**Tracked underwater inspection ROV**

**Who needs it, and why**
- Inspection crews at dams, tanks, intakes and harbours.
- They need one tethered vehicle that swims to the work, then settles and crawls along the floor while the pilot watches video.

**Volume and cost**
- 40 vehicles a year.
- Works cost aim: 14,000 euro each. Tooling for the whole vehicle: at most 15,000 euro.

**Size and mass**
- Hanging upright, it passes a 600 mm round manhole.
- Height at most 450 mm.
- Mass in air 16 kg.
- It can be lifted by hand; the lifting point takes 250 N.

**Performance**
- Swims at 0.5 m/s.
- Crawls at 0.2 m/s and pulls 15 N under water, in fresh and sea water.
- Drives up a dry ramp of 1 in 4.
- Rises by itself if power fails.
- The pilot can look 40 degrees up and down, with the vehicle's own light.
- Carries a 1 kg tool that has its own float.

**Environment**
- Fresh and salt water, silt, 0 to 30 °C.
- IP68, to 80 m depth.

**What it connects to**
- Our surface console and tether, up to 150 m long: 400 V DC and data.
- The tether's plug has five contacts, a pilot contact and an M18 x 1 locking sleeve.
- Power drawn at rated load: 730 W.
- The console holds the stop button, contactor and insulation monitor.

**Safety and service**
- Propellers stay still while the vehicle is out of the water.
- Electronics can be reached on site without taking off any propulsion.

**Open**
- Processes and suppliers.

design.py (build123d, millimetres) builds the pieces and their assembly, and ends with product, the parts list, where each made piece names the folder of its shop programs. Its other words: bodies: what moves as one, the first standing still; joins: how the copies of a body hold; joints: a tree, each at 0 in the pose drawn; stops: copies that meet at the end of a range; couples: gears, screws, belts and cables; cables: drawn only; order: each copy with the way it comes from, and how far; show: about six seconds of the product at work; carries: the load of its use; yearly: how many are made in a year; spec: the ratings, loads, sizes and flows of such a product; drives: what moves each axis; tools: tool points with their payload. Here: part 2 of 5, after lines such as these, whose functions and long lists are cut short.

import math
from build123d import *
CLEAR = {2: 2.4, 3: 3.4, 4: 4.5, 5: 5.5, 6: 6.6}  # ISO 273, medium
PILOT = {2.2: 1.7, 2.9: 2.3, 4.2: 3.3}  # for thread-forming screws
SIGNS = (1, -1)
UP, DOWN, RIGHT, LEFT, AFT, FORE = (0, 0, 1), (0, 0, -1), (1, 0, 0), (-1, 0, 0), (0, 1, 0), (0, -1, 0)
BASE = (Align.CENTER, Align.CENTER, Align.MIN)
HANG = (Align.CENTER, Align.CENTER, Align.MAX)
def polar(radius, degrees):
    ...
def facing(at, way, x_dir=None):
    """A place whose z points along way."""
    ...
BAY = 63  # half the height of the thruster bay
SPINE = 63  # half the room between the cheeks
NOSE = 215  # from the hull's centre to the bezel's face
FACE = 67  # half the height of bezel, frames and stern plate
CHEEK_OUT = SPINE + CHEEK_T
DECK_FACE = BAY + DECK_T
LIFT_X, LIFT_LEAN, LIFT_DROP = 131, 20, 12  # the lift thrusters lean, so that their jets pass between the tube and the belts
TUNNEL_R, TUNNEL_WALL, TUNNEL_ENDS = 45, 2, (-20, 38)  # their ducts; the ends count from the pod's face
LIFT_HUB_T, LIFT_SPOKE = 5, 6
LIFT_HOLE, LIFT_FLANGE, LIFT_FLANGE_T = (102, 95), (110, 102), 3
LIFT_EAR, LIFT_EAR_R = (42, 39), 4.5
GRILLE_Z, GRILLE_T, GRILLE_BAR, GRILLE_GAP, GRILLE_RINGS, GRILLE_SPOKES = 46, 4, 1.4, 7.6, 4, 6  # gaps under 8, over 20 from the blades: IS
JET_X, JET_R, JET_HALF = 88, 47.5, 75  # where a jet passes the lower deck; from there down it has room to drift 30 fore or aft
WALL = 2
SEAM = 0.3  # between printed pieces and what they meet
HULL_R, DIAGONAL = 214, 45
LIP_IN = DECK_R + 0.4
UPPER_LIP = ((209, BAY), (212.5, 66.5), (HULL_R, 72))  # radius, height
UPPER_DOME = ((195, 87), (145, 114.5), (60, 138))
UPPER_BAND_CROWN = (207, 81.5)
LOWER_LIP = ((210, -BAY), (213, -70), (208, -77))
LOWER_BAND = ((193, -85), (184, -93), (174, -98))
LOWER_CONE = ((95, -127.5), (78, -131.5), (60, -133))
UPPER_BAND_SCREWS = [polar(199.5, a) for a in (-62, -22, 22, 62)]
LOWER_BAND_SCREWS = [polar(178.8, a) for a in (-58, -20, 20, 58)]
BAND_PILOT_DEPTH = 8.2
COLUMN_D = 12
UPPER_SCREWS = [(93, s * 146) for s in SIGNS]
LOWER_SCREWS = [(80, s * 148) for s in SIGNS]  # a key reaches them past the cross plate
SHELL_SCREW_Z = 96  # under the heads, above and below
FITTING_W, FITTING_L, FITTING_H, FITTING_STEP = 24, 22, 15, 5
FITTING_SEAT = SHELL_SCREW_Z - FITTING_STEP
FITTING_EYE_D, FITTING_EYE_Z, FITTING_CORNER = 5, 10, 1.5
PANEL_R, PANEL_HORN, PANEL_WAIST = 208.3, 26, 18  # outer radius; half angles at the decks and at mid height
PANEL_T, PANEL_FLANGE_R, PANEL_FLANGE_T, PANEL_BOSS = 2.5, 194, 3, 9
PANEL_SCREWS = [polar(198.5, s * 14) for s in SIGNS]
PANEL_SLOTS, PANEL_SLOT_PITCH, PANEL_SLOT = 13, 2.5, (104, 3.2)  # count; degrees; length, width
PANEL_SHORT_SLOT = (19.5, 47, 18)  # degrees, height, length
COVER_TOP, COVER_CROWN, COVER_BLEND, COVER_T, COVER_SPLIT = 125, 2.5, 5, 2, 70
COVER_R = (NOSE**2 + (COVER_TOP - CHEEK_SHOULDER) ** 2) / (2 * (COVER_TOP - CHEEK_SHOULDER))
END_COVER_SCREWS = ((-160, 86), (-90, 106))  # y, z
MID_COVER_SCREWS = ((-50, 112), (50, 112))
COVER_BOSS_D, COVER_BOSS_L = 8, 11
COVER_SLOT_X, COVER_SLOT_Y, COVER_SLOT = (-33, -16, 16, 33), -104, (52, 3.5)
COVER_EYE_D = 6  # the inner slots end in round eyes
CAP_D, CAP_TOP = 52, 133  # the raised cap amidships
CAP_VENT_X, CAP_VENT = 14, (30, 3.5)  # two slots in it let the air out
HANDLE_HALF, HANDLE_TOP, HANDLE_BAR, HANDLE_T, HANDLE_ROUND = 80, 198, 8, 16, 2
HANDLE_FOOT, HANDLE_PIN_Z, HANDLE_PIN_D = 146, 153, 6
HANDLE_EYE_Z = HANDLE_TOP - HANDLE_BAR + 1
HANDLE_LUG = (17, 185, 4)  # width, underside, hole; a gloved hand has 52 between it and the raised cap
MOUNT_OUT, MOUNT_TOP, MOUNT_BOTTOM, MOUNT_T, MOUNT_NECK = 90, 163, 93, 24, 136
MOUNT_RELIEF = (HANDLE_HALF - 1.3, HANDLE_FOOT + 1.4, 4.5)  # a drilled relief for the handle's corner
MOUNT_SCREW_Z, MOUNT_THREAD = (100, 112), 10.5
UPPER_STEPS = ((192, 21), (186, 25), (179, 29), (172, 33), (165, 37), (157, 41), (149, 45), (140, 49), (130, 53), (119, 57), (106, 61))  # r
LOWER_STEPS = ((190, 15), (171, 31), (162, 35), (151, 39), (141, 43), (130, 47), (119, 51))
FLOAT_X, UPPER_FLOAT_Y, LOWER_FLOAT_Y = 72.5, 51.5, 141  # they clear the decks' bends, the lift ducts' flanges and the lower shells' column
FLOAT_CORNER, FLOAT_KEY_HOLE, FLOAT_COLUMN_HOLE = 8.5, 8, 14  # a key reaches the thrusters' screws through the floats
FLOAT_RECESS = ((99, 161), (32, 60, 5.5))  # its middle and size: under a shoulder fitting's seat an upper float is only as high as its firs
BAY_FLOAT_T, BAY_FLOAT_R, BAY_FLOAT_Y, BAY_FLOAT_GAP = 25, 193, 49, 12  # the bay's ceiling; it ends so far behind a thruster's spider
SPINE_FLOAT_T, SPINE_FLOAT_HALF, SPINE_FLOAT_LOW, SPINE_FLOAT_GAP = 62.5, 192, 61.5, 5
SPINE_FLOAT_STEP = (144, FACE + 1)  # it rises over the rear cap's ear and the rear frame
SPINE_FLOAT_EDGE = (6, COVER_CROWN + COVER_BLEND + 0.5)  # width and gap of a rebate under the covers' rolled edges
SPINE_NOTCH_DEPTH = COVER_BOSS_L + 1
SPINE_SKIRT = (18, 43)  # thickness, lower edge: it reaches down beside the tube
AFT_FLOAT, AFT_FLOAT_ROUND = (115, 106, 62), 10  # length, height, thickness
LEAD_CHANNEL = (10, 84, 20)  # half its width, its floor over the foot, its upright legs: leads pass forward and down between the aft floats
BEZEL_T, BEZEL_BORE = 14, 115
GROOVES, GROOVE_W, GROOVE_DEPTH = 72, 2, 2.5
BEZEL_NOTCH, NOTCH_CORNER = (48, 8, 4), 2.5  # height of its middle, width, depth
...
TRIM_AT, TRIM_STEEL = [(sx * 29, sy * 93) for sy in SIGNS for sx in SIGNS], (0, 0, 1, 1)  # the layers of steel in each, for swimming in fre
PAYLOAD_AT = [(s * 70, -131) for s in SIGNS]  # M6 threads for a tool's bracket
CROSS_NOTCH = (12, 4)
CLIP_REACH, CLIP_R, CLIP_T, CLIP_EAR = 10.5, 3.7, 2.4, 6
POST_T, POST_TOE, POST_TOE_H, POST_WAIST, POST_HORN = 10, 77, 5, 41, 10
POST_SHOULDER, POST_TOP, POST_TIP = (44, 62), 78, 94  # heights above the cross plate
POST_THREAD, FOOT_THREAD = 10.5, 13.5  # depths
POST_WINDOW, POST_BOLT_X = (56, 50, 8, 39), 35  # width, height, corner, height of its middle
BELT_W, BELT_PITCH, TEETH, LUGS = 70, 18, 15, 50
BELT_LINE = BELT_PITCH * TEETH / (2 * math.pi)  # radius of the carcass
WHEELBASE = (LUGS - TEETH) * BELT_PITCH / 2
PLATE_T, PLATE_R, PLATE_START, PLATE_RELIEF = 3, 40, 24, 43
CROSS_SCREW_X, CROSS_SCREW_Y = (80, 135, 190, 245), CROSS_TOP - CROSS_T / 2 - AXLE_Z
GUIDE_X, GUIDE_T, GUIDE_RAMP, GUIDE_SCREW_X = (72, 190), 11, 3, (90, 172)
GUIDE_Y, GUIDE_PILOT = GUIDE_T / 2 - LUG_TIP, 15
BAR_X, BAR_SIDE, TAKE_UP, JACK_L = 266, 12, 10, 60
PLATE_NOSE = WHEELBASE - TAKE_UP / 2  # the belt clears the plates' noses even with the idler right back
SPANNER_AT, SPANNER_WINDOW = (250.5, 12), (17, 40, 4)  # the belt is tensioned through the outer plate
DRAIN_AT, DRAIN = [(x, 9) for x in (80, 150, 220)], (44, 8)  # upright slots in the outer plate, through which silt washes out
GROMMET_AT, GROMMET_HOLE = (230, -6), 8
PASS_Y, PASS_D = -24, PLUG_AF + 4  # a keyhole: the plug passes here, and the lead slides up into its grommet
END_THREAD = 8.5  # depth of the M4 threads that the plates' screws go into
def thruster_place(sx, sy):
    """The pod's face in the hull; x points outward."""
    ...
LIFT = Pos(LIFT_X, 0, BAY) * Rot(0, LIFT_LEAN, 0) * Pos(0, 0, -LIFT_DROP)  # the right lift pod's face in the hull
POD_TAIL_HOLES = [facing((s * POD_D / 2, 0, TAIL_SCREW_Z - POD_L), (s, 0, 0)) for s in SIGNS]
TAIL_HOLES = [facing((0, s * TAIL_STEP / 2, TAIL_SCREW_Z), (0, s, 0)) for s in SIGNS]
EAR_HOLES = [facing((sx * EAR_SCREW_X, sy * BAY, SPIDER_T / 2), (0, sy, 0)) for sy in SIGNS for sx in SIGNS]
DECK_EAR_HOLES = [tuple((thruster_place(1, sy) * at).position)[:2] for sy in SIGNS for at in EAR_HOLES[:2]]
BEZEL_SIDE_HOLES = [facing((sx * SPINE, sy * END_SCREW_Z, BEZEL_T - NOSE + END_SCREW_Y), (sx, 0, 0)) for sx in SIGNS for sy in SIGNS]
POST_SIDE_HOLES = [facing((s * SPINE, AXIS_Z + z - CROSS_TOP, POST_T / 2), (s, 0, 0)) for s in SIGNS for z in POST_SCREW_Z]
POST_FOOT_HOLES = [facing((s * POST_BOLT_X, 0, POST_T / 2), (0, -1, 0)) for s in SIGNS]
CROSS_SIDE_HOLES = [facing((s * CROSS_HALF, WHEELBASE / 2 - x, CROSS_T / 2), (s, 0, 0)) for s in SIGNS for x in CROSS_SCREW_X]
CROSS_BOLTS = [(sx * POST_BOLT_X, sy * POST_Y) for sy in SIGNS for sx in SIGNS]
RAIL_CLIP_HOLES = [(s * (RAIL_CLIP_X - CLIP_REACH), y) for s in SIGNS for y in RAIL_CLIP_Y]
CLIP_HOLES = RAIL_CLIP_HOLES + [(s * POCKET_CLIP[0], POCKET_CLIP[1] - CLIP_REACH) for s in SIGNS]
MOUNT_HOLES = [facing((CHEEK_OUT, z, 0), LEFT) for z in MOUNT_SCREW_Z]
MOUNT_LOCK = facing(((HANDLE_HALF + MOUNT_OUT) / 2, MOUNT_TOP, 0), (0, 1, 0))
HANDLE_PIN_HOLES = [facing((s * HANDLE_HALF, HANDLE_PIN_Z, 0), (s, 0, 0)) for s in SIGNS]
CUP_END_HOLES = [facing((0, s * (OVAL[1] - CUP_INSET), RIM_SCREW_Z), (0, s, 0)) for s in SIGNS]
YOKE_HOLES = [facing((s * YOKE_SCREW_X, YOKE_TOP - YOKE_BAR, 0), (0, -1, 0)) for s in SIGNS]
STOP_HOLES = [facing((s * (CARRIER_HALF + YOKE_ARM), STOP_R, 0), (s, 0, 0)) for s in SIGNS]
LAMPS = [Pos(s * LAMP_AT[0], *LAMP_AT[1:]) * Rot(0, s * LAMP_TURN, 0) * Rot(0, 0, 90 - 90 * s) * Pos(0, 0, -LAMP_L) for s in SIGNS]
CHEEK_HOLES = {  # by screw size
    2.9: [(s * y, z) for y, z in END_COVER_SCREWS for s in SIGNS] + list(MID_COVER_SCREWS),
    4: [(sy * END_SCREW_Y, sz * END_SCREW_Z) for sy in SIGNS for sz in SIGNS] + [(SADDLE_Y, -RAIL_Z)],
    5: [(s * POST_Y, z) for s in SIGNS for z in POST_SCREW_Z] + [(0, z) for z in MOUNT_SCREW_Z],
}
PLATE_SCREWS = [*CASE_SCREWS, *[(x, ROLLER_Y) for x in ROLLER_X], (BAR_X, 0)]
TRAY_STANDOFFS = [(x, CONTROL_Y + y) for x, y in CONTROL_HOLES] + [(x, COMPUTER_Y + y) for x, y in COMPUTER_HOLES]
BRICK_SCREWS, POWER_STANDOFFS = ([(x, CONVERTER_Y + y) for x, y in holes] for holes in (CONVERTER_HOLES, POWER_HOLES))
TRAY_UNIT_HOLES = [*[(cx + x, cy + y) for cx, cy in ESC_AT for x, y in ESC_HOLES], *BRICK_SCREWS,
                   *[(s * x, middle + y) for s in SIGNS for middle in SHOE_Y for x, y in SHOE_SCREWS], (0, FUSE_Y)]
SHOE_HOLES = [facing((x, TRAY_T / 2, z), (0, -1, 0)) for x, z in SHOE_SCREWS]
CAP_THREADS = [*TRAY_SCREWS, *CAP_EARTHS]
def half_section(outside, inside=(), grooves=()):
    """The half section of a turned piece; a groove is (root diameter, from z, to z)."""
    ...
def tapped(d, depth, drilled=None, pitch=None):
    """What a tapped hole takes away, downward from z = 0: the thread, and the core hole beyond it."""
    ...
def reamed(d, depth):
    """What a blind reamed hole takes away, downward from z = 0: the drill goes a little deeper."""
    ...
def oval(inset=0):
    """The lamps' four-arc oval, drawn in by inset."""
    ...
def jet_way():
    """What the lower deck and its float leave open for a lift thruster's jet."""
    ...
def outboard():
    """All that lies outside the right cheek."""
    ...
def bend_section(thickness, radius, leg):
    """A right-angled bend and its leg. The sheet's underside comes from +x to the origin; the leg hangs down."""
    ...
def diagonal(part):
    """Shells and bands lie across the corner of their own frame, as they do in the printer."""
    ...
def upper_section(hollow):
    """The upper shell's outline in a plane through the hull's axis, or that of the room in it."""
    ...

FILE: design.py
def grille(reach=TUNNEL_R, rings=GRILLE_RINGS, spokes=GRILLE_SPOKES, rim=TUNNEL_WALL / 2, bored=False):
    """Rings and spokes before a propeller; a bored grille lies round the pod."""
    with BuildSketch() as bars:
        Circle(reach + rim)
        for k in range(rings):
            radius = reach - k * (GRILLE_GAP + GRILLE_BAR)
            Circle(radius, mode=Mode.SUBTRACT)
            Circle(radius - GRILLE_GAP)
        with PolarLocations(reach / 2, spokes):
            Rectangle(reach + TUNNEL_WALL / 2, GRILLE_BAR)
        if bored:
            Circle(reach - rings * (GRILLE_GAP + GRILLE_BAR), mode=Mode.SUBTRACT)
    return bars.sketch


def make_upper_shell():
    mouth = LIFT * Pos(0, 0, TUNNEL_ENDS[1] + SEAM)  # the tunnel goes on from the lift duct
    with BuildPart() as solid:
        revolve(upper_section(False), Axis.Z)
        add(outboard(), mode=Mode.INTERSECT)
    with BuildPart() as room:
        revolve(upper_section(True), Axis.Z)
        with Locations(mouth):
            Cylinder(TUNNEL_R + TUNNEL_WALL, HULL_R, align=BASE, mode=Mode.SUBTRACT)
        for x, y in UPPER_SCREWS:
            with Locations((x, y, DECK_FACE)):
                Cylinder(COLUMN_D / 2, HULL_R, align=BASE, mode=Mode.SUBTRACT)
            with Locations((x + FITTING_W / 4, y + math.copysign(6, y), FITTING_SEAT - 2 * WALL)):
                Box(FITTING_W + 2 * WALL, FITTING_L + 12 + 2 * WALL, HULL_R, align=BASE, mode=Mode.SUBTRACT)
    with BuildPart() as shell:
        add(solid.part)
        add(room.part, mode=Mode.SUBTRACT)
        with Locations(mouth):
            Cylinder(TUNNEL_R, HULL_R, align=BASE, mode=Mode.SUBTRACT)
        with BuildSketch(LIFT * Pos(0, 0, GRILLE_Z)):
            add(grille())
        extrude(amount=GRILLE_T)
        for x, y in UPPER_SCREWS:  # a seat for each shoulder fitting, open toward the rim
            with Locations((x + FITTING_W / 4, y, FITTING_SEAT)):
                Box(FITTING_W - 2, FITTING_L - 8, 2 * WALL, align=HANG)
            with Locations((x + FITTING_W / 4, y + math.copysign(10, y), FITTING_SEAT)):
                Box(FITTING_W + 2 * SEAM, FITTING_L + 20 + 2 * SEAM, HULL_R, align=BASE, mode=Mode.SUBTRACT)
        with Locations(*UPPER_SCREWS):
            Hole(CLEAR[4] / 2)
        with Locations(*UPPER_BAND_SCREWS):
            Hole(CLEAR[3] / 2)
        with Locations((0, 0, MOUNT_BOTTOM)):  # the handle's mount passes here
            Box(2 * (MOUNT_OUT + SEAM), MOUNT_T + 2 * SEAM, HULL_R, align=BASE, mode=Mode.SUBTRACT)
    return diagonal(shell.part)


def lower_section(hollow):
    """The lower shell's outline in a plane through the hull's axis, or that of the room in it."""
    (ledge_r, ledge), (cone_r, cone_z) = LOWER_BAND[0], LOWER_BAND[2]
    with BuildSketch(Plane.XZ) as section:
        with BuildLine():
            if hollow:
                keel = [(r, z + WALL + 0.2) for r, z in LOWER_CONE]
                Polyline(keel[2], (keel[2][0], 1 - BAY), (LIP_IN, 1 - BAY), (LIP_IN, LOWER_LIP[2][1] + 1.5), (ledge_r - 0.7, ledge + WALL),
                         (cone_r - WALL, ledge + WALL), (cone_r - WALL, cone_z + 1.4), keel[0])
            else:
                keel = LOWER_CONE
                Polyline(keel[2], (keel[2][0], -BAY), LOWER_LIP[0])
                ThreePointArc(*LOWER_LIP)
                Polyline(LOWER_LIP[2], LOWER_BAND[0], (cone_r, ledge), LOWER_BAND[2], keel[0])
            ThreePointArc(*keel)
        make_face()
    return section.sketch


def make_lower_shell():
    with BuildPart() as room:
        revolve(lower_section(True), Axis.Z)
        with Locations(*[(x, y, -DECK_FACE) for x, y in LOWER_SCREWS]):
            Cylinder(COLUMN_D / 2 + 0.5, HULL_R, align=HANG, mode=Mode.SUBTRACT)
    with BuildPart() as shell:
        revolve(lower_section(False), Axis.Z)
        add(outboard(), mode=Mode.INTERSECT)
        add(room.part, mode=Mode.SUBTRACT)
        with BuildSketch(LIFT):  # the jet leaves here
            SlotOverall(2 * JET_HALF, 2 * JET_R, rotation=90)
        extrude(amount=-2 * HULL_R, mode=Mode.SUBTRACT)
        with Locations(*[facing((x, y, -SHELL_SCREW_Z), DOWN) for x, y in LOWER_SCREWS]):
            Hole(CLEAR[4] / 2)
            Cylinder(8.5 / 2, HULL_R, align=BASE, mode=Mode.SUBTRACT)
        with Locations(*LOWER_BAND_SCREWS):
            Hole(CLEAR[3] / 2)
    return diagonal(shell.part)


def make_upper_band():
    (inner, top), (outer, seat) = UPPER_DOME[0], UPPER_LIP[2]
    with BuildPart() as band:
        with BuildSketch(Plane.XZ):
            with BuildLine():
                Polyline((inner + SEAM, top), (inner + SEAM, seat), (outer, seat), (outer, seat + 1))
                ThreePointArc((outer, seat + 1), UPPER_BAND_CROWN, (inner + SEAM, top))
            make_face()
        revolve(axis=Axis.Z)
        add(outboard(), mode=Mode.INTERSECT)
        with Locations(*[(x, y, seat) for x, y in UPPER_BAND_SCREWS]):
            Hole(PILOT[2.9] / 2, BAND_PILOT_DEPTH)
    return diagonal(band.part)


def make_lower_band():
    (outer, seat), crown, (inner, low) = LOWER_BAND
    with BuildPart() as band:
        with BuildSketch(Plane.XZ):
            with BuildLine():
                Polyline((inner + SEAM, low), (inner + SEAM, seat), (outer, seat), (outer - 0.4, seat - 1.2))
                ThreePointArc((outer - 0.4, seat - 1.2), crown, (inner + SEAM, low))
            make_face()
        revolve(axis=Axis.Z)
        add(outboard(), mode=Mode.INTERSECT)
        with Locations(*[(x, y, seat) for x, y in LOWER_BAND_SCREWS]):
            Hole(PILOT[2.9] / 2, BAND_PILOT_DEPTH)
    return diagonal(band.part)


def make_side_panel():
    horn, waist, neck = polar(PANEL_R, PANEL_HORN)[1], polar(PANEL_R, PANEL_WAIST)[1], BAY - PANEL_BOSS
    with BuildPart() as panel:
        Cylinder(PANEL_R, 2 * BAY)
        Cylinder(PANEL_R - PANEL_T, 2 * (BAY - PANEL_FLANGE_T), mode=Mode.SUBTRACT)
        Cylinder(PANEL_FLANGE_R, 2 * BAY, mode=Mode.SUBTRACT)
        with BuildSketch(Plane.YZ):  # its ends are hollowed round the ducts' wash
            with BuildLine():
                for s in SIGNS:
                    ThreePointArc((s * horn, -neck), (s * waist, 0), (s * horn, neck))
                    Polyline((-horn, s * neck), (-horn, s * BAY), (horn, s * BAY), (horn, s * neck))
            make_face()
        extrude(amount=HULL_R, mode=Mode.INTERSECT)
        with BuildSketch(Plane.YZ.offset(PANEL_R)) as slot:
            SlotOverall(*PANEL_SLOT, rotation=90)
        long_slot = extrude(amount=2 * PANEL_T, both=True, mode=Mode.PRIVATE)
        with BuildSketch(Plane.YZ.offset(PANEL_R)):
            with Locations(*[(0, s * PANEL_SHORT_SLOT[1]) for s in SIGNS]):
                SlotOverall(PANEL_SHORT_SLOT[2], PANEL_SLOT[1], rotation=90)
        short_slots = extrude(amount=2 * PANEL_T, both=True, mode=Mode.PRIVATE)
        with Locations(*[Rot(0, 0, (k - PANEL_SLOTS // 2) * PANEL_SLOT_PITCH) for k in range(PANEL_SLOTS)]):
            add(long_slot, mode=Mode.SUBTRACT)
        with Locations(*[Rot(0, 0, s * PANEL_SHORT_SLOT[0]) for s in SIGNS]):
            add(short_slots, mode=Mode.SUBTRACT)
        with Locations(*[facing((x, y, s * BAY), (0, 0, s)) for s in SIGNS for x, y in PANEL_SCREWS]):
            Cylinder(4, PANEL_BOSS, align=HANG)
            Hole(PILOT[2.9] / 2, PANEL_BOSS)
    return panel.part


def cover_body(sunk):
    """All that lies under the top covers' crowned skin, sunk by so much; the skin's long edges are rolled down."""
    half, top = SPINE - SEAM - sunk, COVER_R - sunk
    with BuildPart() as body:
        with BuildSketch(Plane.XZ.shift_origin((0, 0, COVER_TOP - COVER_R))) as section:
            with BuildLine():
                ThreePointArc((-half, top - COVER_CROWN), (0, top), (half, top - COVER_CROWN))
                Polyline((half, top - COVER_CROWN), (half, top - 80), (-half, top - 80), (-half, top - COVER_CROWN))
            make_face()
            fillet(section.vertices().group_by(Axis.Y)[-1], COVER_BLEND - sunk)
            if sunk:
                with Locations((0, COVER_R - COVER_CROWN - COVER_BLEND)):
                    Rectangle(2 * CHEEK_OUT, 80, align=(Align.CENTER, Align.MAX))
        revolve(axis=Axis((0, 0, COVER_TOP - COVER_R), RIGHT))
    return body.part


def cover(start, end, screws, nose):
    """A length of the top cover, with a boss for each screw through the cheeks."""
    with BuildPart() as room:
        add(cover_body(COVER_T))
        with Locations((0, start + nose, 0)):
            Box(2 * HULL_R, 2 * HULL_R, 2 * HULL_R, align=(Align.CENTER, Align.MIN, Align.MIN), mode=Mode.INTERSECT)
        for s in SIGNS:
            with BuildSketch(Plane.YZ.offset(s * SPINE)):
                with Locations(*[(y, z + 10) for y, z in screws]):
                    SlotCenterToCenter(20, COVER_BOSS_D, rotation=90)
            extrude(amount=COVER_BOSS_L, both=True, mode=Mode.SUBTRACT)
    with BuildPart() as skin:
        add(cover_body(0))
        with Locations((0, start, FACE + SEAM)):
            Box(2 * HULL_R, end - start, HULL_R, align=(Align.CENTER, Align.MIN, Align.MIN), mode=Mode.INTERSECT)
        add(room.part, mode=Mode.SUBTRACT)
        for s in SIGNS:  # the bosses bear on the cheeks
            with Locations(*[facing((s * SPINE, y, z), (s, 0, 0)) for y, z in screws]):
                Cylinder(COVER_BOSS_D / 2 - 0.5, 1, align=HANG)
                Hole(PILOT[2.9] / 2, COVER_BOSS_L - 1.5)
    return skin.part


def make_end_cover():
    with BuildPart() as hood:
        add(cover(-NOSE, -COVER_SPLIT - SEAM, END_COVER_SCREWS, BEZEL_T))
        with BuildSketch():
            with Locations(*[(x, COVER_SLOT_Y) for x in COVER_SLOT_X]):
                SlotOverall(*COVER_SLOT, rotation=90)
            with Locations(*[(x, COVER_SLOT_Y + (COVER_SLOT[0] - COVER_SLOT[1]) / 2) for x in COVER_SLOT_X[1:3]]):
                Circle(COVER_EYE_D / 2)
        extrude(amount=HULL_R, mode=Mode.SUBTRACT)
    return hood.part


def make_mid_cover():
    with BuildPart() as hood:
        add(cover(-COVER_SPLIT, COVER_SPLIT, MID_COVER_SCREWS, -1))
        with Locations((0, 0, CAP_TOP)):
            Cylinder(CAP_D / 2, CAP_TOP - COVER_TOP + 2, align=HANG)
        fillet(hood.edges().group_by(Axis.Z)[-1], 1.5)
        Cylinder(CAP_D / 2 - WALL, CAP_TOP - WALL, align=BASE, mode=Mode.SUBTRACT)
        with BuildSketch():
            with Locations(*[(s * CAP_VENT_X, 0) for s in SIGNS]):
                SlotOverall(*CAP_VENT, rotation=90)
        extrude(amount=CAP_TOP, mode=Mode.SUBTRACT)
    return hood.part


def fitting_outline():
    with BuildSketch() as outline:
        with Locations((FITTING_W / 4, 0)):
            RectangleRounded(FITTING_W, FITTING_L, FITTING_CORNER)
    return outline.sketch


def make_shoulder_fitting():
    with BuildPart() as fitting:
        extrude(fitting_outline(), FITTING_H)
        with Locations((FITTING_W / 4, 0, FITTING_STEP)):
            Box(FITTING_W, 2 * FITTING_L, FITTING_H, align=(Align.MAX, Align.CENTER, Align.MIN), mode=Mode.SUBTRACT)
        Hole(CLEAR[4] / 2)
        with Locations(facing((0, 0, FITTING_EYE_Z), RIGHT)):  # a lashing eye
            Hole(FITTING_EYE_D / 2)
    return fitting.part


def handle_outline():
    under, inner = HANDLE_TOP - HANDLE_BAR, HANDLE_HALF - HANDLE_BAR
    with BuildSketch() as bar:
        with Locations((0, HANDLE_FOOT)):
            Rectangle(2 * HANDLE_HALF, HANDLE_TOP - HANDLE_FOOT, align=(Align.CENTER, Align.MIN))
            Rectangle(2 * inner, under - HANDLE_FOOT, align=(Align.CENTER, Align.MIN), mode=Mode.SUBTRACT)
        fillet([v for v in bar.vertices() if v.Y == under], 7)
        with Locations((0, under)):
            Trapezoid(HANDLE_LUG[0] + 4, under - HANDLE_LUG[1], 50, rotation=180, align=(Align.CENTER, Align.MIN))
        fillet([v for v in bar.vertices() if abs(v.X) < HANDLE_LUG[0]], 4.5)
        fillet(bar.vertices().group_by(Axis.Y)[-1], 3)
    return bar.sketch


def make_handle():
    with BuildPart() as handle:
        extrude(handle_outline(), HANDLE_T / 2, both=True)
        fillet(handle.faces().filter_by(Axis.Z).edges(), HANDLE_ROUND)
        with Locations((0, HANDLE_EYE_Z)):
            Hole(HANDLE_LUG[2] / 2)
        with Locations(*HANDLE_PIN_HOLES):
            Hole(HANDLE_PIN_D / 2, HANDLE_BAR + 4)
    return handle.part


def mount_outline():
    inner = HANDLE_HALF - HANDLE_BAR
    with BuildSketch() as post:
        Polygon((CHEEK_OUT, MOUNT_BOTTOM), (MOUNT_OUT - 6, MOUNT_BOTTOM), (MOUNT_OUT, MOUNT_BOTTOM + 20), (MOUNT_OUT, MOUNT_TOP), (HANDLE_HALF + 0.1, MOUNT_TOP),
                (HANDLE_HALF + 0.1, HANDLE_FOOT), (inner, HANDLE_FOOT), (inner, MOUNT_NECK + 4), (CHEEK_OUT, MOUNT_NECK), align=None)
        with Locations(MOUNT_RELIEF[:2]):
            Circle(MOUNT_RELIEF[2] / 2, mode=Mode.SUBTRACT)
        fillet(post.vertices().group_by(Axis.Y)[-1], 1)
        fillet([v for v in post.vertices() if (v.X, v.Y) == (inner, MOUNT_NECK + 4)], 4)
    return post.sketch


def make_handle_mount():
    with BuildPart() as mount:
        extrude(mount_outline(), MOUNT_T / 2, both=True)
        with Locations(*MOUNT_HOLES):
            add(tapped(5, MOUNT_THREAD), mode=Mode.SUBTRACT)
        with Locations(facing((MOUNT_OUT, HANDLE_PIN_Z, 0), RIGHT)):
            Hole(HANDLE_PIN_D / 2, MOUNT_OUT - HANDLE_HALF + 1)
        with Locations(MOUNT_LOCK):
            Hole(4 / 2, MOUNT_TOP - HANDLE_PIN_Z)
    return mount.part


# ---------------------------------------------------------------- Floats of rigid foam
def float_outline():
    """An upper float's plan, from the lift duct to the shell's rim."""
    with BuildSketch() as plan:
        Circle(UPPER_STEPS[0][0])
        with Locations((FLOAT_X, UPPER_FLOAT_Y)):
            Rectangle(HULL_R, HULL_R, align=Align.MIN, mode=Mode.INTERSECT)
    return plan.sketch


def float_recess():
    with BuildSketch() as recess:
        with Locations(FLOAT_RECESS[0]):
            RectangleRounded(*FLOAT_RECESS[1])
    return recess.sketch


def lower_float_outline():
    with BuildSketch() as plan:
        Circle(LOWER_STEPS[0][0])
        with Locations((FLOAT_X, 0)):
            Rectangle(HULL_R, 2 * LOWER_FLOAT_Y, align=(Align.MIN, Align.CENTER), mode=Mode.INTERSECT)
        add(jet_way(), mode=Mode.SUBTRACT)
    return plan.sketch


def stepped(outline, steps):
    """A float that follows its shell in steps."""
    with BuildPart() as room:
        for radius, height in steps[1:]:
            Cylinder(radius, height, align=BASE)
        Cylinder(HULL_R, steps[0][1], align=BASE)
    with BuildPart() as block:
        extrude(outline, steps[-1][1], dir=UP)
        add(room.part, mode=Mode.INTERSECT)
    return block.part


def make_lower_float():
    with BuildPart() as block:
        add(stepped(lower_float_outline(), LOWER_STEPS))
        with Locations(*DECK_EAR_HOLES):
            Hole(FLOAT_KEY_HOLE / 2)
    return block.part


def make_right_float():
    with BuildPart() as block:
        add(stepped(float_outline(), UPPER_STEPS))
        with BuildSketch(Plane.XY.offset(UPPER_STEPS[0][1])):
            add(float_recess())
        extrude(amount=BAY, mode=Mode.SUBTRACT)
        with Locations(*DECK_EAR_HOLES[:2]):
            Hole(FLOAT_KEY_HOLE / 2)
        with Locations(UPPER_SCREWS[0]):
            Hole(FLOAT_COLUMN_HOLE / 2)
    return block.part


def make_left_float():
    with BuildPart() as block:
        add(make_right_float())
        mirror(about=Plane.XZ, mode=Mode.REPLACE)
    return block.part


def bay_float_outline():
    spider = thruster_place(1, 1) * Pos(0, 0, -BAY_FLOAT_GAP)
    with BuildSketch() as plan:
        Circle(BAY_FLOAT_R)
        with Locations((FLOAT_X, BAY_FLOAT_Y)):
            Rectangle(HULL_R, HULL_R, align=Align.MIN, mode=Mode.INTERSECT)
        with Locations(spider.position):
            with Locations(Rot(0, 0, -TOE)):
                Rectangle(2 * HULL_R, HULL_R, align=(Align.CENTER, Align.MIN), mode=Mode.SUBTRACT)
    return plan.sketch


def make_bay_float():
    with BuildPart() as slab:
        extrude(bay_float_outline(), BAY_FLOAT_T, dir=UP)
    return slab.part


def above(low):
    """All of a float's outline over a height."""
    with BuildSketch() as strip:
        with Locations((0, low)):
            Rectangle(2 * HULL_R, HULL_R, align=(Align.CENTER, Align.MIN))
    return strip.sketch


def under_cover(gap):
    with BuildSketch() as disc:
        with Locations((0, COVER_TOP - COVER_R)):
            Circle(COVER_R - gap)
    return disc.sketch


def rebated(outline, thickness, kept, floor):
    """A slab that has its full thickness only within kept."""
    with BuildPart() as slab:
        extrude(outline, floor, dir=UP)
        with BuildSketch():
            add(outline)
            add(kept, mode=Mode.INTERSECT)
        extrude(amount=thickness, dir=UP)
    return slab.part


def spine_float_outline():
    (step, high), low = SPINE_FLOAT_STEP, SPINE_SKIRT[1]
    half = [(step, low), (step, high), (SPINE_FLOAT_HALF, high), (SPINE_FLOAT_HALF, HULL_R)]
    with BuildSketch() as slab:
        add(under_cover(SPINE_FLOAT_GAP))
        Polygon(*half, *[(-y, z) for y, z in reversed(half)], align=None, mode=Mode.INTERSECT)
        fillet([v for v in slab.vertices() if (abs(v.X), v.Y) == SPINE_FLOAT_STEP], FLOAT_CORNER)
    return slab.sketch


def spine_notches():
    """For the covers' bosses, and the heads of the mount's screws."""
    with BuildSketch() as notches:
        with Locations(*[(y, z + 13) for y, z in CHEEK_HOLES[2.9]], (0, MOUNT_SCREW_Z[0] + 12)):
            SlotCenterToCenter(21, 2 * FLOAT_CORNER, rotation=90)
    return notches.sketch


def spine_float_sizes():
    return spine_float_outline(), SPINE_FLOAT_T, above(SPINE_FLOAT_LOW), SPINE_SKIRT[0]


def aft_float_sizes():
    (length, height, thickness), (half, floor, leg) = AFT_FLOAT, LEAD_CHANNEL
    with BuildSketch() as slab:
        RectangleRounded(length, height, AFT_FLOAT_ROUND, align=(Align.CENTER, Align.MIN))
    with BuildSketch() as kept:
        with Locations((0, floor)):
            RectangleRounded(length - 2 * leg, 2 * height, AFT_FLOAT_ROUND, align=(Align.CENTER, Align.MAX))
    return slab.sketch, thickness, kept.sketch, thickness - half


def make_spine_float():
    width, gap = SPINE_FLOAT_EDGE
    with BuildPart() as slab:
        add(rebated(*spine_float_sizes()))
        with BuildSketch():
            add(above(0))
            add(under_cover(gap), mode=Mode.SUBTRACT)
        extrude(amount=width, mode=Mode.SUBTRACT)
        extrude(spine_notches(), SPINE_NOTCH_DEPTH, dir=UP, mode=Mode.SUBTRACT)
    return slab.part


def make_aft_float():
    return rebated(*aft_float_sizes())


# ---------------------------------------------------------------- Pressure housing
def bezel_outline():
    with BuildSketch() as plate:
        RectangleRounded(2 * SPINE, 2 * FACE, BEZEL_CORNER)
        with Locations(*[(s * SPINE, BEZEL_NOTCH[0]) for s in SIGNS]):
            RectangleRounded(2 * BEZEL_NOTCH[2], BEZEL_NOTCH[1], NOTCH_CORNER, mode=Mode.SUBTRACT)
    return plate.sketch


def make_bezel():
    with BuildPart() as bezel:
        extrude(bezel_outline(), BEZEL_T)
        Hole(BEZEL_BORE / 2)
        Hole(COLLAR_SEAT / 2, BEZEL_RECESS)
        with Locations((0, 0, BEZEL_T)):
            with PolarLocations(SPINE + 12, GROOVES, 180 / GROOVES):
                Box(44, GROOVE_W, 2 * GROOVE_DEPTH, mode=Mode.SUBTRACT)
        with Locations(*[facing((x, y, 0), DOWN) for x, y in TIE_RODS]):
            add(tapped(4, TIE_THREAD), mode=Mode.SUBTRACT)
        with Locations(*BEZEL_SIDE_HOLES):
            add(tapped(4, END_THREAD), mode=Mode.SUBTRACT)
        with Locations(facing((*FRONT_DOWEL, 0), DOWN)):
            add(reamed(DOWEL_D, DOWEL_DEPTH), mode=Mode.SUBTRACT)
    return bezel.part


def gasket_outline():
    with BuildSketch() as ring:
        Circle(COLLAR_D / 2)
        Circle(BEZEL_BORE / 2, mode=Mode.SUBTRACT)
    return ring.sketch


def make_dome_gasket():
    with BuildPart() as gasket:
        extrude(gasket_outline(), GASKET_T)
    return gasket.part


def pry_slots():
    with BuildSketch() as slots:
        with PolarLocations(PRY_X + PRY_SLOT[0] / 2, 2):
            RectangleRounded(*PRY_SLOT)
    return slots.sketch


def shoulder_outline():
    """The front flange's shoulder, with the ear for its dowel."""
    with BuildSketch() as shoulder:
        Circle(SHOULDER_D / 2)
        with Locations(FRONT_DOWEL):
            Circle(DOWEL_EAR / 2)
        fillet([v for v in shoulder.vertices() if 0 < v.Y < SHOULDER_D / 2], 4.5)
    return shoulder.sketch

def make_front_flange():
    mean, width, depth = DOME_GROOVE
    with BuildPart() as flange:
        extrude(shoulder_outline(), SHOULDER_T, dir=UP)
        Hole(COLLAR_D / 2)
        revolve(half_section(FLANGE_OUTSIDE, FLANGE_INSIDE, END_GROOVES), Axis.Z)
        extrude(pry_slots(), PRY_T, mode=Mode.SUBTRACT)
        with Locations(FRONT_DOWEL):
            Hole(DOWEL_HOLE / 2)
        with BuildSketch(Plane.XY.offset(COLLAR_T)):
            Circle((mean + width) / 2)
            Circle((mean - width) / 2, mode=Mode.SUBTRACT)
        extrude(amount=-depth, mode=Mode.SUBTRACT)
        with Locations(*[(x, y, -SPIGOT_L) for x, y in (*BRACKET_SCREWS, FLANGE_EARTH)]):
            Hole(3 / 2, SPIGOT_L + FLANGE_LIP_Z)
    return flange.part


def make_tube():
    with BuildPart() as tube:
        revolve(half_section(TUBE_OUTSIDE, TUBE_MOUTH + [(d, TUBE_L - z) for d, z in reversed(TUBE_MOUTH)]), Axis.Z)
    return tube.part


def cap_room():
    with BuildSketch() as room:
        Circle(CAP_ROOM / 2)
        Rectangle(CAP_FLATS, CAP_ROOM + 2, mode=Mode.INTERSECT)
        fillet([v for v in room.vertices() if abs(v.Y) > 1], CAP_CORNER)
    return room.sketch


def collar_outline(play=0):
    """The rear cap's collar with its two ears, or their seat."""
    with BuildSketch() as collar:
        Circle(COLLAR_D / 2 + play)
        with Locations(*JACK_AT):
            Circle(JACK_EAR / 2 + play)
        fillet([v for v in collar.vertices() if abs(v.Y) > 1], 4.5 - play)
    return collar.sketch


def make_rear_cap():
    with BuildPart() as cap:
        extrude(collar_outline(), COLLAR_T, dir=UP)
        with Locations(*JACK_AT):
            Hole(4 / 2)
        revolve(half_section(END_SPIGOT, grooves=END_GROOVES), Axis.Z)
        with BuildSketch(Plane.XY.offset(CAP_FLOOR)):
            add(cap_room())
        extrude(amount=-2 * SPIGOT_L, mode=Mode.SUBTRACT)
        Hole(SOCKET_THREAD / 2)
        with Locations(*PORTS):
            Hole(PORT_THREAD / 2)
        with Locations(VENT_AT, SENSOR_AT):
            Hole(GLAND_THREAD / 2)
        with Locations((*REAR_DOWEL, COLLAR_T)):
            add(reamed(DOWEL_D, DOWEL_DEPTH), mode=Mode.SUBTRACT)
        with Locations(*[(x, y, COLLAR_T) for x, y in CAP_ANODES]):
            add(tapped(4, CAP_ANODE_THREAD), mode=Mode.SUBTRACT)
        with Locations(*[facing((x, y, -SPIGOT_L), DOWN) for x, y in CAP_THREADS]):
            add(tapped(3, TRAY_THREAD), mode=Mode.SUBTRACT)
    return cap.part


def frame_outline():
    with BuildSketch() as plate:
        RectangleRounded(2 * FRAME_HALF, 2 * FACE, BEZEL_CORNER)
    return plate.sketch


def lead_throats():
    with BuildSketch() as throats:
        with Locations(*[(x + math.copysign(LEAD_THROAT, x), y) for x, y in LEAD_HOLES]):
            SlotCenterToCenter(2 * LEAD_THROAT, LEAD_THROAT)
    return throats.sketch


def make_rear_frame():
    with BuildPart() as frame:
        extrude(frame_outline(), FRAME_T)
        Hole(FRAME_BORE / 2)
        extrude(collar_outline((COLLAR_SEAT - COLLAR_D) / 2), FRAME_RECESS, dir=UP, mode=Mode.SUBTRACT)
        with Locations(*TIE_RODS):
            Hole(CLEAR[4] / 2)
        with Locations(*LEAD_HOLES):
            Hole(LEAD_HOLE / 2)
        with Locations(REAR_DOWEL):
            Hole(DOWEL_HOLE / 2)
        extrude(lead_throats(), FRAME_T, mode=Mode.SUBTRACT)
    return frame.part


# ---------------------------------------------------------------- Electronics and camera
def tray_plan():
    """The tray's flat part, between its bends."""
    bend = TRAY_T + TRAY_BEND
    with BuildSketch() as plan:
        with Locations((0, TRAY_FRONT + bend)):
            Rectangle(2 * TRAY_HALF, TRAY_END - TRAY_FRONT - 2 * bend, align=(Align.CENTER, Align.MIN))
        with Locations((0, TRAY_BACK)):
            RectangleRounded(2 * (TRAY_HALF - TRAY_ARM), TUBE_D, 8, align=(Align.CENTER, Align.MIN), mode=Mode.SUBTRACT)
        with Locations(*TRAY_PASS[0]):
            SlotOverall(*TRAY_PASS[1:], rotation=90, mode=Mode.SUBTRACT)
        with Locations(*TRAY_STANDOFFS, *POWER_STANDOFFS, TRAY_EARTH):
            Circle(STANDOFF_HOLE / 2, mode=Mode.SUBTRACT)
        with Locations(*TRAY_UNIT_HOLES):
            Circle(CLEAR[3] / 2, mode=Mode.SUBTRACT)
    return plan.sketch


def tray_foot():
    """The front flange, seen along the tube, on which the tray rests in it."""
    with BuildSketch() as foot:
        Circle(TRAY_FOOT_R)
        Rectangle(2 * TRAY_HALF, TUBE_D, mode=Mode.INTERSECT)
        with Locations((0, DOCK_Z)):
            SlotOverall(*DOCK_WINDOW, mode=Mode.SUBTRACT)
            with Locations(*DOCK_SCREWS):
                Circle(CLEAR[3] / 2, mode=Mode.SUBTRACT)
    return foot.sketch


def make_tray():
    bend = TRAY_T + TRAY_BEND
    with BuildPart() as front:
        with BuildSketch(Plane.YZ):
            with Locations((TRAY_FRONT + bend, -TRAY_T / 2)):
                add(bend_section(TRAY_T, TRAY_BEND, TRAY_FOOT_R))
        extrude(amount=TRAY_HALF, both=True)
        with BuildSketch(Plane.XZ):
            add(tray_foot())
        extrude(amount=HULL_R, mode=Mode.INTERSECT)
    with BuildPart() as tray:
        with BuildSketch(Plane.XY.offset(-TRAY_T / 2)):
            add(tray_plan())
        extrude(amount=TRAY_T)
        add(front.part)
        for x in (TRAY_HALF, TRAY_ARM - TRAY_HALF):
            with BuildSketch(Plane((x, TRAY_END - bend, -TRAY_T / 2), FORE, LEFT)):
                add(bend_section(TRAY_T, TRAY_BEND, TRAY_TAB - TRAY_T / 2))
            extrude(amount=TRAY_ARM)
        with Locations(*[facing((x, TRAY_END, z), AFT) for x, z in TRAY_SCREWS]):
            Hole(CLEAR[3] / 2, bend)
    return tray.part


def shoe_outline():
    """Seen along the tube, from its axis."""
    corner = (TRAY_HALF - 1, TRAY_T / 2 + SHOE_FOOT)
    with BuildSketch() as shoe:
        Circle(SHOE_R)
        with Locations((SHOE_X, TRAY_T / 2)):
            Rectangle(SHOE_R, SHOE_H, align=Align.MIN, mode=Mode.INTERSECT)
        with Locations(corner):
            RectangleRounded(SHOE_R, SHOE_R, SHOE_CORNER, align=(Align.MAX, Align.MIN), mode=Mode.SUBTRACT)
    return shoe.sketch


def make_heat_shoe():
    with BuildPart() as shoe:
        extrude(shoe_outline(), SHOE_L / 2, both=True)
        with Locations(*SHOE_HOLES):
            Hole(3 / 2)
    return shoe.part


def make_gap_pad():
    with BuildPart() as pad:
        with BuildSketch():
            Circle(SHOE_R + PAD_T)
            Circle(SHOE_R, mode=Mode.SUBTRACT)
            with Locations((SHOE_X, TRAY_T / 2)):
                Rectangle(SHOE_R, SHOE_H, align=Align.MIN, mode=Mode.INTERSECT)
        extrude(amount=SHOE_L / 2, both=True)
    return pad.part


def bare_board(size, holes, shift=0):
    with BuildPart() as board:
        with BuildSketch():
            with Locations((0, shift)):
                Rectangle(*size)
            with Locations(*holes):
                Circle(BOARD_HOLE / 2, mode=Mode.SUBTRACT)
        extrude(amount=BOARD_T)
    return board.part


def make_control_board():
    return bare_board(CONTROL_SIZE, CONTROL_HOLES)


def make_power_board():
    with BuildPart() as board:
        add(bare_board(POWER_SIZE, CONVERTER_HOLES + POWER_HOLES, POWER_SHIFT))
        for x, y, d in CONVERTER_PINS:
            with Locations((x, y)):
                Hole((d + PIN_PLAY) / 2)
    return board.part


def make_camera_bracket():
    """About the dome's centre; z looks forward."""
    with BuildPart() as bracket:
        with Locations((0, 0, BRACKET_Z)):
            Cylinder(BRACKET_R, BRACKET_T, align=BASE)
            for start, end, tip in BRACKET_ARMS:
                with Locations(((start + end) / 2, 0)):
                    Box(end - start, BRACKET_ARM_W, tip - BRACKET_Z, align=BASE)
        fillet([e for e in bracket.edges().filter_by(Axis.X) if e.center().Z > 0], 5)
        with Locations(*BRACKET_SCREWS, *[(x, DOCK_Z) for x, _ in DOCK_SCREWS]):
            Hole(CLEAR[3] / 2)
        with BuildSketch():
            with Locations(BRACKET_PASS[0]):
                SlotOverall(*BRACKET_PASS[1:], rotation=90)
        extrude(amount=BRACKET_Z, mode=Mode.SUBTRACT)
        with Locations((SERVO_X, 0, SERVO_L / 2 - SERVO_NOSE)):
            Box(20, SERVO_W + 0.5, SERVO_L + 0.5, mode=Mode.SUBTRACT)
        with Locations(*[facing((SERVO_X, 0, z), RIGHT) for z in SERVO_EARS]):
            Hole(PILOT[2.2] / 2, 10)
        with Locations(facing((BRACKET_ARMS[1][0], 0, 0), LEFT)):
            Hole(5.5 / 2, 8)  # for the bush
    return bracket.part


def make_camera_cradle():
    left, right = CRADLE_X
    with BuildPart() as cradle:
        with BuildSketch(Plane.YZ.offset(left)):
            with Locations((0, CRADLE_BACK)):
                Rectangle(CRADLE_W, CRADLE_T, align=(Align.CENTER, Align.MIN))
                Rectangle(CRADLE_HUB, -CRADLE_BACK, align=(Align.CENTER, Align.MIN))
            Circle(CRADLE_HUB / 2)
        extrude(amount=right - left)
        with Locations((0, 0, CRADLE_BACK + CRADLE_T)):
            Box(2 * CRADLE_IN, CRADLE_W, CRADLE_W, align=BASE, mode=Mode.SUBTRACT)
        with BuildSketch(Plane.YZ.offset(SPLINE_X)):
            SlotOverall(HORN[0] + HORN_PLAY, HORN[1] + HORN_PLAY, rotation=90)
        extrude(amount=HORN[2], mode=Mode.SUBTRACT)
        with Locations(facing((right, 0, 0), RIGHT)):
            Hole(CLEAR[2] / 2, 8)
        with Locations(facing((left, 0, 0), LEFT)):
            Hole(4.1 / 2, 8)  # the pivot pin is bonded in
        with Locations(*CAMERA_SCREWS):
            Hole(PILOT[2.2] / 2)
        Hole(4)  # for the camera's lead
    return cradle.part


# ---------------------------------------------------------------- Thrusters
def make_pod():
    with BuildPart() as pod:
        revolve(half_section(POD_OUTSIDE, POD_INSIDE), Axis.Z)
        with Locations(*POD_TAIL_HOLES):
            Hole(CLEAR[3] / 2, POD_WALL)
        with Locations(*POD_SCREWS):
            add(tapped(3, POD_THREAD), mode=Mode.SUBTRACT)
    return pod.part


def make_tail_cap():
    """It closes the thruster pods and the track motors' cans; z = 0 meets their open end."""
    mean, width, depth = TAIL_ROOM
    with BuildPart() as cap:
        revolve(half_section(TAIL_OUTSIDE, TAIL_INSIDE, [TAIL_GROOVE]), Axis.Z)
        with BuildSketch(Plane.XY.offset(TAIL_SPIGOT)):
            Circle((mean + width) / 2)
            Circle((mean - width) / 2, mode=Mode.SUBTRACT)
        extrude(amount=-depth, mode=Mode.SUBTRACT)
        with Locations(facing((*TAIL_PORT, -TAIL_HEAD), DOWN)):
            add(tapped(GLAND_THREAD, TAIL_GLAND_L + 3, TAIL_HEAD + TAIL_SPIGOT, GLAND_PITCH), mode=Mode.SUBTRACT)
        with Locations(*TAIL_HOLES):
            add(tapped(3, TAIL_THREAD), mode=Mode.SUBTRACT)
    return cap.part


def make_propeller_shaft():
    with BuildPart() as shaft:
        revolve(half_section(SHAFT_OUTSIDE, grooves=[SHAFT_RELIEF]), Axis.Z)
        with Locations(facing((0, 0, PIN_Z), RIGHT)):
            Hole(2 / 2)
    return shaft.part


def water_ways(radius, spoke):
    """The three openings between a thruster's hub and its duct."""
    with BuildSketch() as ways:
        Circle(radius)
        Circle(SPIDER_HUB / 2, mode=Mode.SUBTRACT)
        with PolarLocations(radius / 2, len(SPOKES)):
            Rectangle(radius + 2, spoke, mode=Mode.SUBTRACT)
        fillet(ways.vertices(), 3)
    return ways.sketch


def spider_outline():
    with BuildSketch() as spider:
        Circle(DUCT_FLANGE_D / 2)
        RectangleRounded(SPIDER_EAR, 2 * BAY, 1)
        add(water_ways(DUCT_BORE / 2, SPIDER_SPOKE), mode=Mode.SUBTRACT)
        Circle(POD_NOSE_D / 2 + 0.1, mode=Mode.SUBTRACT)
    return spider.sketch


def make_spider():
    with BuildPart() as spider:
        extrude(spider_outline(), SPIDER_T)
        with Locations(*POD_SCREWS, *DUCT_SCREWS):
            Hole(CLEAR[3] / 2)
        with Locations(*EAR_HOLES):
            add(tapped(3, EAR_THREAD), mode=Mode.SUBTRACT)
    return spider.part


def make_duct():
    with BuildPart() as duct:
        revolve(half_section(DUCT_OUTSIDE, DUCT_INSIDE), Axis.Z)
        with Locations(*DUCT_SCREWS):
            Hole(3 / 2, DUCT_OUTSIDE[1][1])
    return duct.part


def make_mouth_grille():
    """It is glued into a level duct's flare; z = 0 is its inner face."""
    reach, rings, play = MOUTH_GUARD
    (low_d, low), (mouth_d, mouth) = DUCT_INSIDE[-2:]
    inner_d = mouth_d - (mouth_d - low_d) * GUARD_T / (mouth - low)
    with BuildPart() as guard:
        Cone((inner_d - play) / 2, (mouth_d - play) / 2, GUARD_T, align=BASE)
        with BuildSketch():
            add(grille(reach, rings, GUARD_SPOKES, mouth_d / 2 + 1 - reach))
        extrude(amount=2 * GUARD_T, both=True, mode=Mode.INTERSECT)
    return guard.part


def make_bay_grille():
    """A cup round the pod, behind a level thruster's spider; the duct's screws hold it."""
    (rings, wall, depth), (thickness, ear), reach = BAY_GUARD, GUARD_EAR, DUCT_BORE / 2
    with BuildPart() as guard:
        with BuildSketch(Plane.XY.offset(-depth - GUARD_T)):
            add(grille(reach, rings, GUARD_SPOKES, wall, True))
        extrude(amount=GUARD_T)
        with BuildSketch(Plane.XY.offset(-depth)):
            Circle(reach + wall)
            Circle(reach, mode=Mode.SUBTRACT)
        extrude(amount=depth)
        with BuildSketch(Plane.XY.offset(-thickness)):
            with Locations(*DUCT_SCREWS):
                Circle(ear)
            with PolarLocations(DUCT_SCREWS[0][0] - 2, len(SPOKES)):
                Rectangle(4, 2 * ear)
        extrude(amount=thickness)
        with Locations(*DUCT_SCREWS):
            Hole(CLEAR[3] / 2)
    return guard.part


def make_lift_duct():
    """In its pod's frame; its flange lies aslant, on the deck."""
    low, high = TUNNEL_ENDS
    with BuildPart() as duct:
        with BuildSketch(LIFT.inverse() * Pos(LIFT_X, 0, DECK_FACE)):
            SlotOverall(*LIFT_FLANGE)
            RectangleRounded(*[2 * (half + LIFT_EAR_R) for half in LIFT_EAR], LIFT_EAR_R)
            with GridLocations(*[2 * half for half in LIFT_EAR], 2, 2):
                Circle(CLEAR[3] / 2, mode=Mode.SUBTRACT)
        extrude(amount=LIFT_FLANGE_T)
        with Locations((0, 0, low)):
            Cylinder(TUNNEL_R + TUNNEL_WALL, high - low, align=BASE)
        Hole(TUNNEL_R)
        with BuildSketch():
            Circle(TUNNEL_R + TUNNEL_WALL / 2)
            add(water_ways(TUNNEL_R, LIFT_SPOKE), mode=Mode.SUBTRACT)
            Circle(POD_NOSE_D / 2 + 0.1, mode=Mode.SUBTRACT)
            with Locations(*POD_SCREWS):
                Circle(CLEAR[3] / 2, mode=Mode.SUBTRACT)
        extrude(amount=LIFT_HUB_T)
        with BuildSketch(Plane.XY.offset(low)):  # the lower grille, round the pod
            add(grille(rings=2, bored=True))
        extrude(amount=GRILLE_T)
    return duct.part


def propeller(hand, size):
    """Four skewed, reversible blades of even pitch; size scales the blades, not the hub."""
    with BuildPart() as blade:
        for radius, chord, thickness, skew in BLADE:
            angle = math.degrees(math.atan2(BLADE_PITCH, 2 * math.pi * radius))
            with BuildSketch(Plane.YZ.rotated((0, 0, hand * skew)).offset(radius * size)):
                with Locations((0, BLADE_Z)):
                    SlotOverall(chord * size, thickness, rotation=hand * min(angle, 68))
        loft()
    with BuildPart() as screw:
        with Locations((0, 0, HUB_Z)):
            Cone(HUB_D[0] / 2, HUB_D[1] / 2, HUB_L, align=BASE)
        with PolarLocations(0, BLADES):
            add(blade.part)
        Hole(6.2 / 2)
        Box(PIN_L + 1, 2.2, 2 * (PIN_Z + 1), mode=Mode.SUBTRACT)  # takes the drive pin
    return screw.part


def make_right_propeller():
    return propeller(1, 1)


def make_left_propeller():
    return propeller(-1, 1)


def make_right_lift_propeller():
    return propeller(1, LIFT_SCALE)


def make_left_lift_propeller():
    return propeller(-1, LIFT_SCALE)


# ---------------------------------------------------------------- Lamp head
def make_lamp_carrier():
    slack = math.degrees(0.2 / STOP_R)
    with BuildPart() as carrier:
        for z, across, high in CARRIER_ROWS:
            with BuildSketch(Plane.XY.offset(z)):
                Ellipse(across, high)
        loft()
        Box(2 * CARRIER_HALF - 1, 2 * HULL_R, 2 * HULL_R, mode=Mode.INTERSECT)
        Cylinder(TRUNNION_D / 2, 2 * CARRIER_HALF, rotation=(0, 90, 0))
        with BuildSketch(Plane.XY.offset(CARRIER_HOLLOW[2])):
            RectangleRounded(2 * CARRIER_HOLLOW[0], 2 * CARRIER_HOLLOW[1], 16)
        extrude(amount=-2 * TRUNNION_D, mode=Mode.SUBTRACT)
        for lamp in LAMPS:
            with BuildSketch(lamp):
                add(oval(-SEAM))
            extrude(amount=2 * LAMP_L, mode=Mode.SUBTRACT)
            with Locations(lamp):
                Hole(7.5, 2 * GLAND_H)
                with Locations(*[(x, y, -CARRIER_WEB) for x, y in CUP_SCREWS]):
                    Hole(CLEAR[3] / 2, CARRIER_WEB + 1)
                    Cylinder(3.5, HULL_R, align=HANG, mode=Mode.SUBTRACT)
        with Locations((0, LASER_Y, LASER_Z)):
            Hole(LASER_PORT / 2)
            Cylinder(LASER_D / 2 + 0.05, HULL_R, align=HANG, mode=Mode.SUBTRACT)
        with Locations(*CARRIER_VENTS):
            Hole(2.3)
        with Locations(*[facing((s * CARRIER_HALF, 0, 0), (s, 0, 0)) for s in SIGNS]):
            Hole(6.92 / 2, 16)  # the heat-set inserts melt into it
        for x in (CARRIER_HALF, STOP_SLOT - CARRIER_HALF):  # the stop pins run here
            with BuildSketch(Plane((x, 0, 0), AFT, RIGHT)):
                with BuildLine(mode=Mode.PRIVATE) as arc:
                    CenterArc((0, 0), STOP_R, slack - HEAD_TILT[1], HEAD_TILT[1] - HEAD_TILT[0] - 2 * slack)
                SlotArc(arc.wire(), STOP_D + 0.4)
            extrude(amount=-STOP_SLOT, mode=Mode.SUBTRACT)
    return carrier.part


def make_lamp_cup():
    middle, width, depth = CUP_GROOVE
    with BuildPart() as cup:
        extrude(oval(CUP_INSET), CUP_L, dir=UP)
        with BuildSketch(Plane.XY.offset(CUP_FLOOR)):
            add(oval(CUP_ROOM))
        extrude(amount=CUP_L, mode=Mode.SUBTRACT)
        with BuildSketch(Plane.XY.offset(CUP_L - depth)):
            add(oval(middle - width / 2))
            add(oval(middle + width / 2), mode=Mode.SUBTRACT)
        extrude(amount=depth, mode=Mode.SUBTRACT)
        Hole(GLAND_THREAD / 2)
        with Locations(*[(x, y, CUP_FLOOR) for x, y in LED_SCREWS]):
            add(tapped(2.5, LED_THREAD), mode=Mode.SUBTRACT)
        with Locations(*[facing((x, y, 0), DOWN) for x, y in CUP_SCREWS]):
            add(tapped(3, CUP_THREAD), mode=Mode.SUBTRACT)
        with Locations(*CUP_END_HOLES):
            add(tapped(2.5, RIM_THREAD), mode=Mode.SUBTRACT)
    return cup.part


def make_lamp_window():
    with BuildPart() as window:
        extrude(oval(CUP_INSET), WINDOW_T, dir=UP)
    return window.part


def make_lamp_rim():
    """In the cup's frame."""
    with BuildPart() as rim:
        with BuildSketch(Plane.XY.offset(LAMP_L - RIM_L)):
            add(oval())
            add(oval(RIM_WALL), mode=Mode.SUBTRACT)
        extrude(amount=RIM_L - RIM_LIP_T)
        with BuildSketch(Plane.XY.offset(LAMP_L - RIM_LIP_T)):
            add(oval())
            add(oval(RIM_LIP), mode=Mode.SUBTRACT)
        extrude(amount=RIM_LIP_T)
        with Locations(*CUP_END_HOLES):
            Hole(RIM_HOLE / 2, RIM_LIP)
    return rim.part


def led_outline():
    with BuildSketch() as outline:
        add(oval(LED_INSET))
        Circle(LED_PASS / 2, mode=Mode.SUBTRACT)
        with Locations(*LED_SCREWS):
            Circle(2.7 / 2, mode=Mode.SUBTRACT)
    return outline.sketch


def make_led_board():
    with BuildPart() as board:
        extrude(led_outline(), BOARD_T, dir=UP)
    return board.part


def make_led_pad():
    with BuildPart() as pad:
        extrude(led_outline(), LED_PAD_T, dir=UP)
    return pad.part


def yoke_outline():
    with BuildSketch() as room:
        Circle(YOKE_IN_R)
        Rectangle(2 * CARRIER_HALF, 2 * (YOKE_TOP - YOKE_BAR), mode=Mode.INTERSECT)
    with BuildSketch() as yoke:
        Circle(YOKE_R)
        with Locations((0, YOKE_TOE)):
            Rectangle(2 * (CARRIER_HALF + YOKE_ARM), YOKE_TOP - YOKE_TOE, align=(Align.CENTER, Align.MIN), mode=Mode.INTERSECT)
        add(room.sketch, mode=Mode.SUBTRACT)
        fillet([v for v in yoke.vertices() if v.Y > 0], 8)
        fillet(yoke.vertices().group_by(Axis.Y)[0], 1.5)
    return yoke.sketch


def make_lamp_yoke():
    with BuildPart() as yoke:
        extrude(yoke_outline(), YOKE_T / 2, both=True)
        with Locations(facing((0, 0, 0), RIGHT)):
            Hole(PIVOT_D / 2)
        with Locations(*STOP_HOLES):
            Hole(STOP_D / 2, YOKE_ARM + 1)
        with Locations(*YOKE_HOLES):
            CounterSinkHole(CLEAR[4] / 2, YOKE_SINK / 2, YOKE_BAR + 1, 90)
    return yoke.part


def make_clamp_knob():
    with BuildPart() as knob:
        revolve(half_section(KNOB_OUTSIDE, grooves=[KNOB_RELIEF]), Axis.Z)
        with PolarLocations(KNOB_D / 2, KNOB_FLUTES):
            Hole(FLUTE_D / 2)
    return knob.part


# ---------------------------------------------------------------- Skid
def post_outline():
    low, high = POST_SHOULDER
    half = [(POST_TOE, 0), (POST_TOE, POST_TOE_H), (POST_WAIST, POST_TOE_H), (POST_WAIST, low), (SPINE, high), (SPINE, POST_TIP),
            (SPINE - POST_HORN, POST_TIP), (SPINE - POST_HORN, POST_TOP)]
    with BuildSketch() as post:
        Polygon(*half, *[(-x, y) for x, y in reversed(half)], align=None)
        fillet([v for v in post.vertices() if abs(v.X) == POST_WAIST or v.Y == POST_TOP], 5)
        fillet([v for v in post.vertices() if v.Y == POST_TIP or (v.Y, abs(v.X)) == (POST_TOE_H, POST_TOE)], 2)
        with Locations((0, POST_WINDOW[3])):
            RectangleRounded(*POST_WINDOW[:3], mode=Mode.SUBTRACT)
    return post.sketch


def make_skid_post():
    with BuildPart() as post:
        extrude(post_outline(), POST_T)
        with Locations(*[at for at in POST_SIDE_HOLES if at.position.Y > POST_TOP]):
            Hole(5 / 2, POST_HORN + 1)
        with Locations(*[at for at in POST_SIDE_HOLES if at.position.Y < POST_TOP]):
            add(tapped(5, POST_THREAD), mode=Mode.SUBTRACT)
        with Locations(*POST_FOOT_HOLES):
            add(tapped(6, FOOT_THREAD), mode=Mode.SUBTRACT)
    return post.part


def cross_outline():
    with BuildSketch() as plate:
        RectangleRounded(2 * CROSS_HALF, CROSS_L, CROSS_CORNER)
        RectangleRounded(*JET_WINDOW, mode=Mode.SUBTRACT)
        with Locations(*RAIL_CLIP_HOLES):
            Circle(CLIP_EAR)
        with Locations(END_POCKETS[0]):
            RectangleRounded(*LEAD_WINDOW, mode=Mode.SUBTRACT)
        with Locations(*[(s * CROSS_HALF, WHEELBASE / 2 - BAR_X) for s in SIGNS]):  # clear of the tension bars' screws
            RectangleRounded(2 * CROSS_NOTCH[1], CROSS_NOTCH[0], 3, mode=Mode.SUBTRACT)
        with Locations(*CROSS_BOLTS):
            Circle(CLEAR[6] / 2, mode=Mode.SUBTRACT)
    return plate.sketch


def cross_pockets():
    with BuildSketch() as pockets:
        with Locations(*CROSS_POCKETS):
            RectangleRounded(*CROSS_POCKET)
        with Locations(*END_POCKETS):
            RectangleRounded(*END_POCKET)
        (x0, y0), (x1, y1), width = LEAD_GROOVE
        for s in SIGNS:
            SlotCenterPoint((s * (x0 + x1) / 2, (y0 + y1) / 2), (s * x1, y1), width)
    return pockets.sketch


def make_cross_plate():
    with BuildPart() as plate:
        extrude(cross_outline(), CROSS_T)
        extrude(cross_pockets(), CROSS_POCKET_DEPTH, mode=Mode.SUBTRACT)
        with Locations(*CLIP_HOLES):
            Hole(4 / 2)
        with Locations(*TRIM_AT):
            Hole(CLEAR[4] / 2)
        with Locations(*PAYLOAD_AT):
            Hole(6 / 2)
        with Locations(*CROSS_SIDE_HOLES):
            add(tapped(4, END_THREAD), mode=Mode.SUBTRACT)
    return plate.part


def trim_outline():
    with BuildSketch() as plate:
        RectangleRounded(*TRIM_PLATE)
    return plate.sketch


def trim_layer():
    """A trim weight or a keel float: one takes the other's place."""
    with BuildPart() as layer:
        extrude(trim_outline(), TRIM_T)
        Hole(CLEAR[4] / 2)
    return layer.part


def plate_outline():
    with BuildSketch() as plate:
        with Locations((PLATE_START, 0)):
            Rectangle(PLATE_NOSE - PLATE_START, 2 * PLATE_R, align=(Align.MIN, Align.CENTER))
        with Locations((PLATE_NOSE, 0)):
            Circle(PLATE_R)
        Circle(PLATE_RELIEF, mode=Mode.SUBTRACT)
        fillet(plate.vertices().group_by(Axis.X)[0], 1.5)
        with Locations((WHEELBASE, 0)):
            SlotCenterToCenter(TAKE_UP, CLEAR[4], mode=Mode.SUBTRACT)
        with Locations(*PLATE_SCREWS, *[(x, GUIDE_Y) for x in GUIDE_SCREW_X]):
            Circle(CLEAR[4] / 2, mode=Mode.SUBTRACT)
    return plate.sketch


def outer_plate_outline():
    with BuildSketch() as plate:
        add(plate_outline())
        with Locations(SPANNER_AT):
            RectangleRounded(*SPANNER_WINDOW, mode=Mode.SUBTRACT)
        with Locations(*DRAIN_AT):
            SlotOverall(*DRAIN, rotation=90, mode=Mode.SUBTRACT)
    return plate.sketch


def inner_plate_outline():
    with BuildSketch() as plate:
        add(plate_outline())
        with Locations(*[(x, CROSS_SCREW_Y) for x in CROSS_SCREW_X]):
            Circle(CLEAR[4] / 2, mode=Mode.SUBTRACT)
        with Locations(GROMMET_AT):
            Circle(GROMMET_HOLE / 2, mode=Mode.SUBTRACT)
        with Locations((GROMMET_AT[0], PASS_Y)):
            Circle(PASS_D / 2, mode=Mode.SUBTRACT)
            Rectangle(LEAD_THROAT, GROMMET_AT[1] - PASS_Y, align=(Align.CENTER, Align.MIN), mode=Mode.SUBTRACT)
    return plate.sketch


def make_outer_plate():
    with BuildPart() as plate:
        extrude(outer_plate_outline(), PLATE_T)
    return plate.part


def make_inner_plate():
    with BuildPart() as plate:
        extrude(inner_plate_outline(), PLATE_T)
    return plate.part

def belt_stations(shift=0):
    """A place for each lug and cleat, with x pointing out of the loop; the first lies behind the drive axle."""
    quarter, places = math.pi * BELT_LINE / 2, []
    for k in range(LUGS // 2):
        run = (k + shift) * BELT_PITCH
        straight = min(max(run - quarter, 0), WHEELBASE)
        turn = 180 + math.degrees((run - straight) / BELT_LINE)
        places += [Pos(straight, 0) * Rot(0, 0, turn), Pos(WHEELBASE - straight, 0) * Rot(0, 0, turn + 180)]
    return places


def belt_loop(radius):
    with BuildSketch() as loop:
        with Locations((WHEELBASE / 2, 0)):
            SlotCenterToCenter(WHEELBASE, 2 * radius)
    return loop.sketch
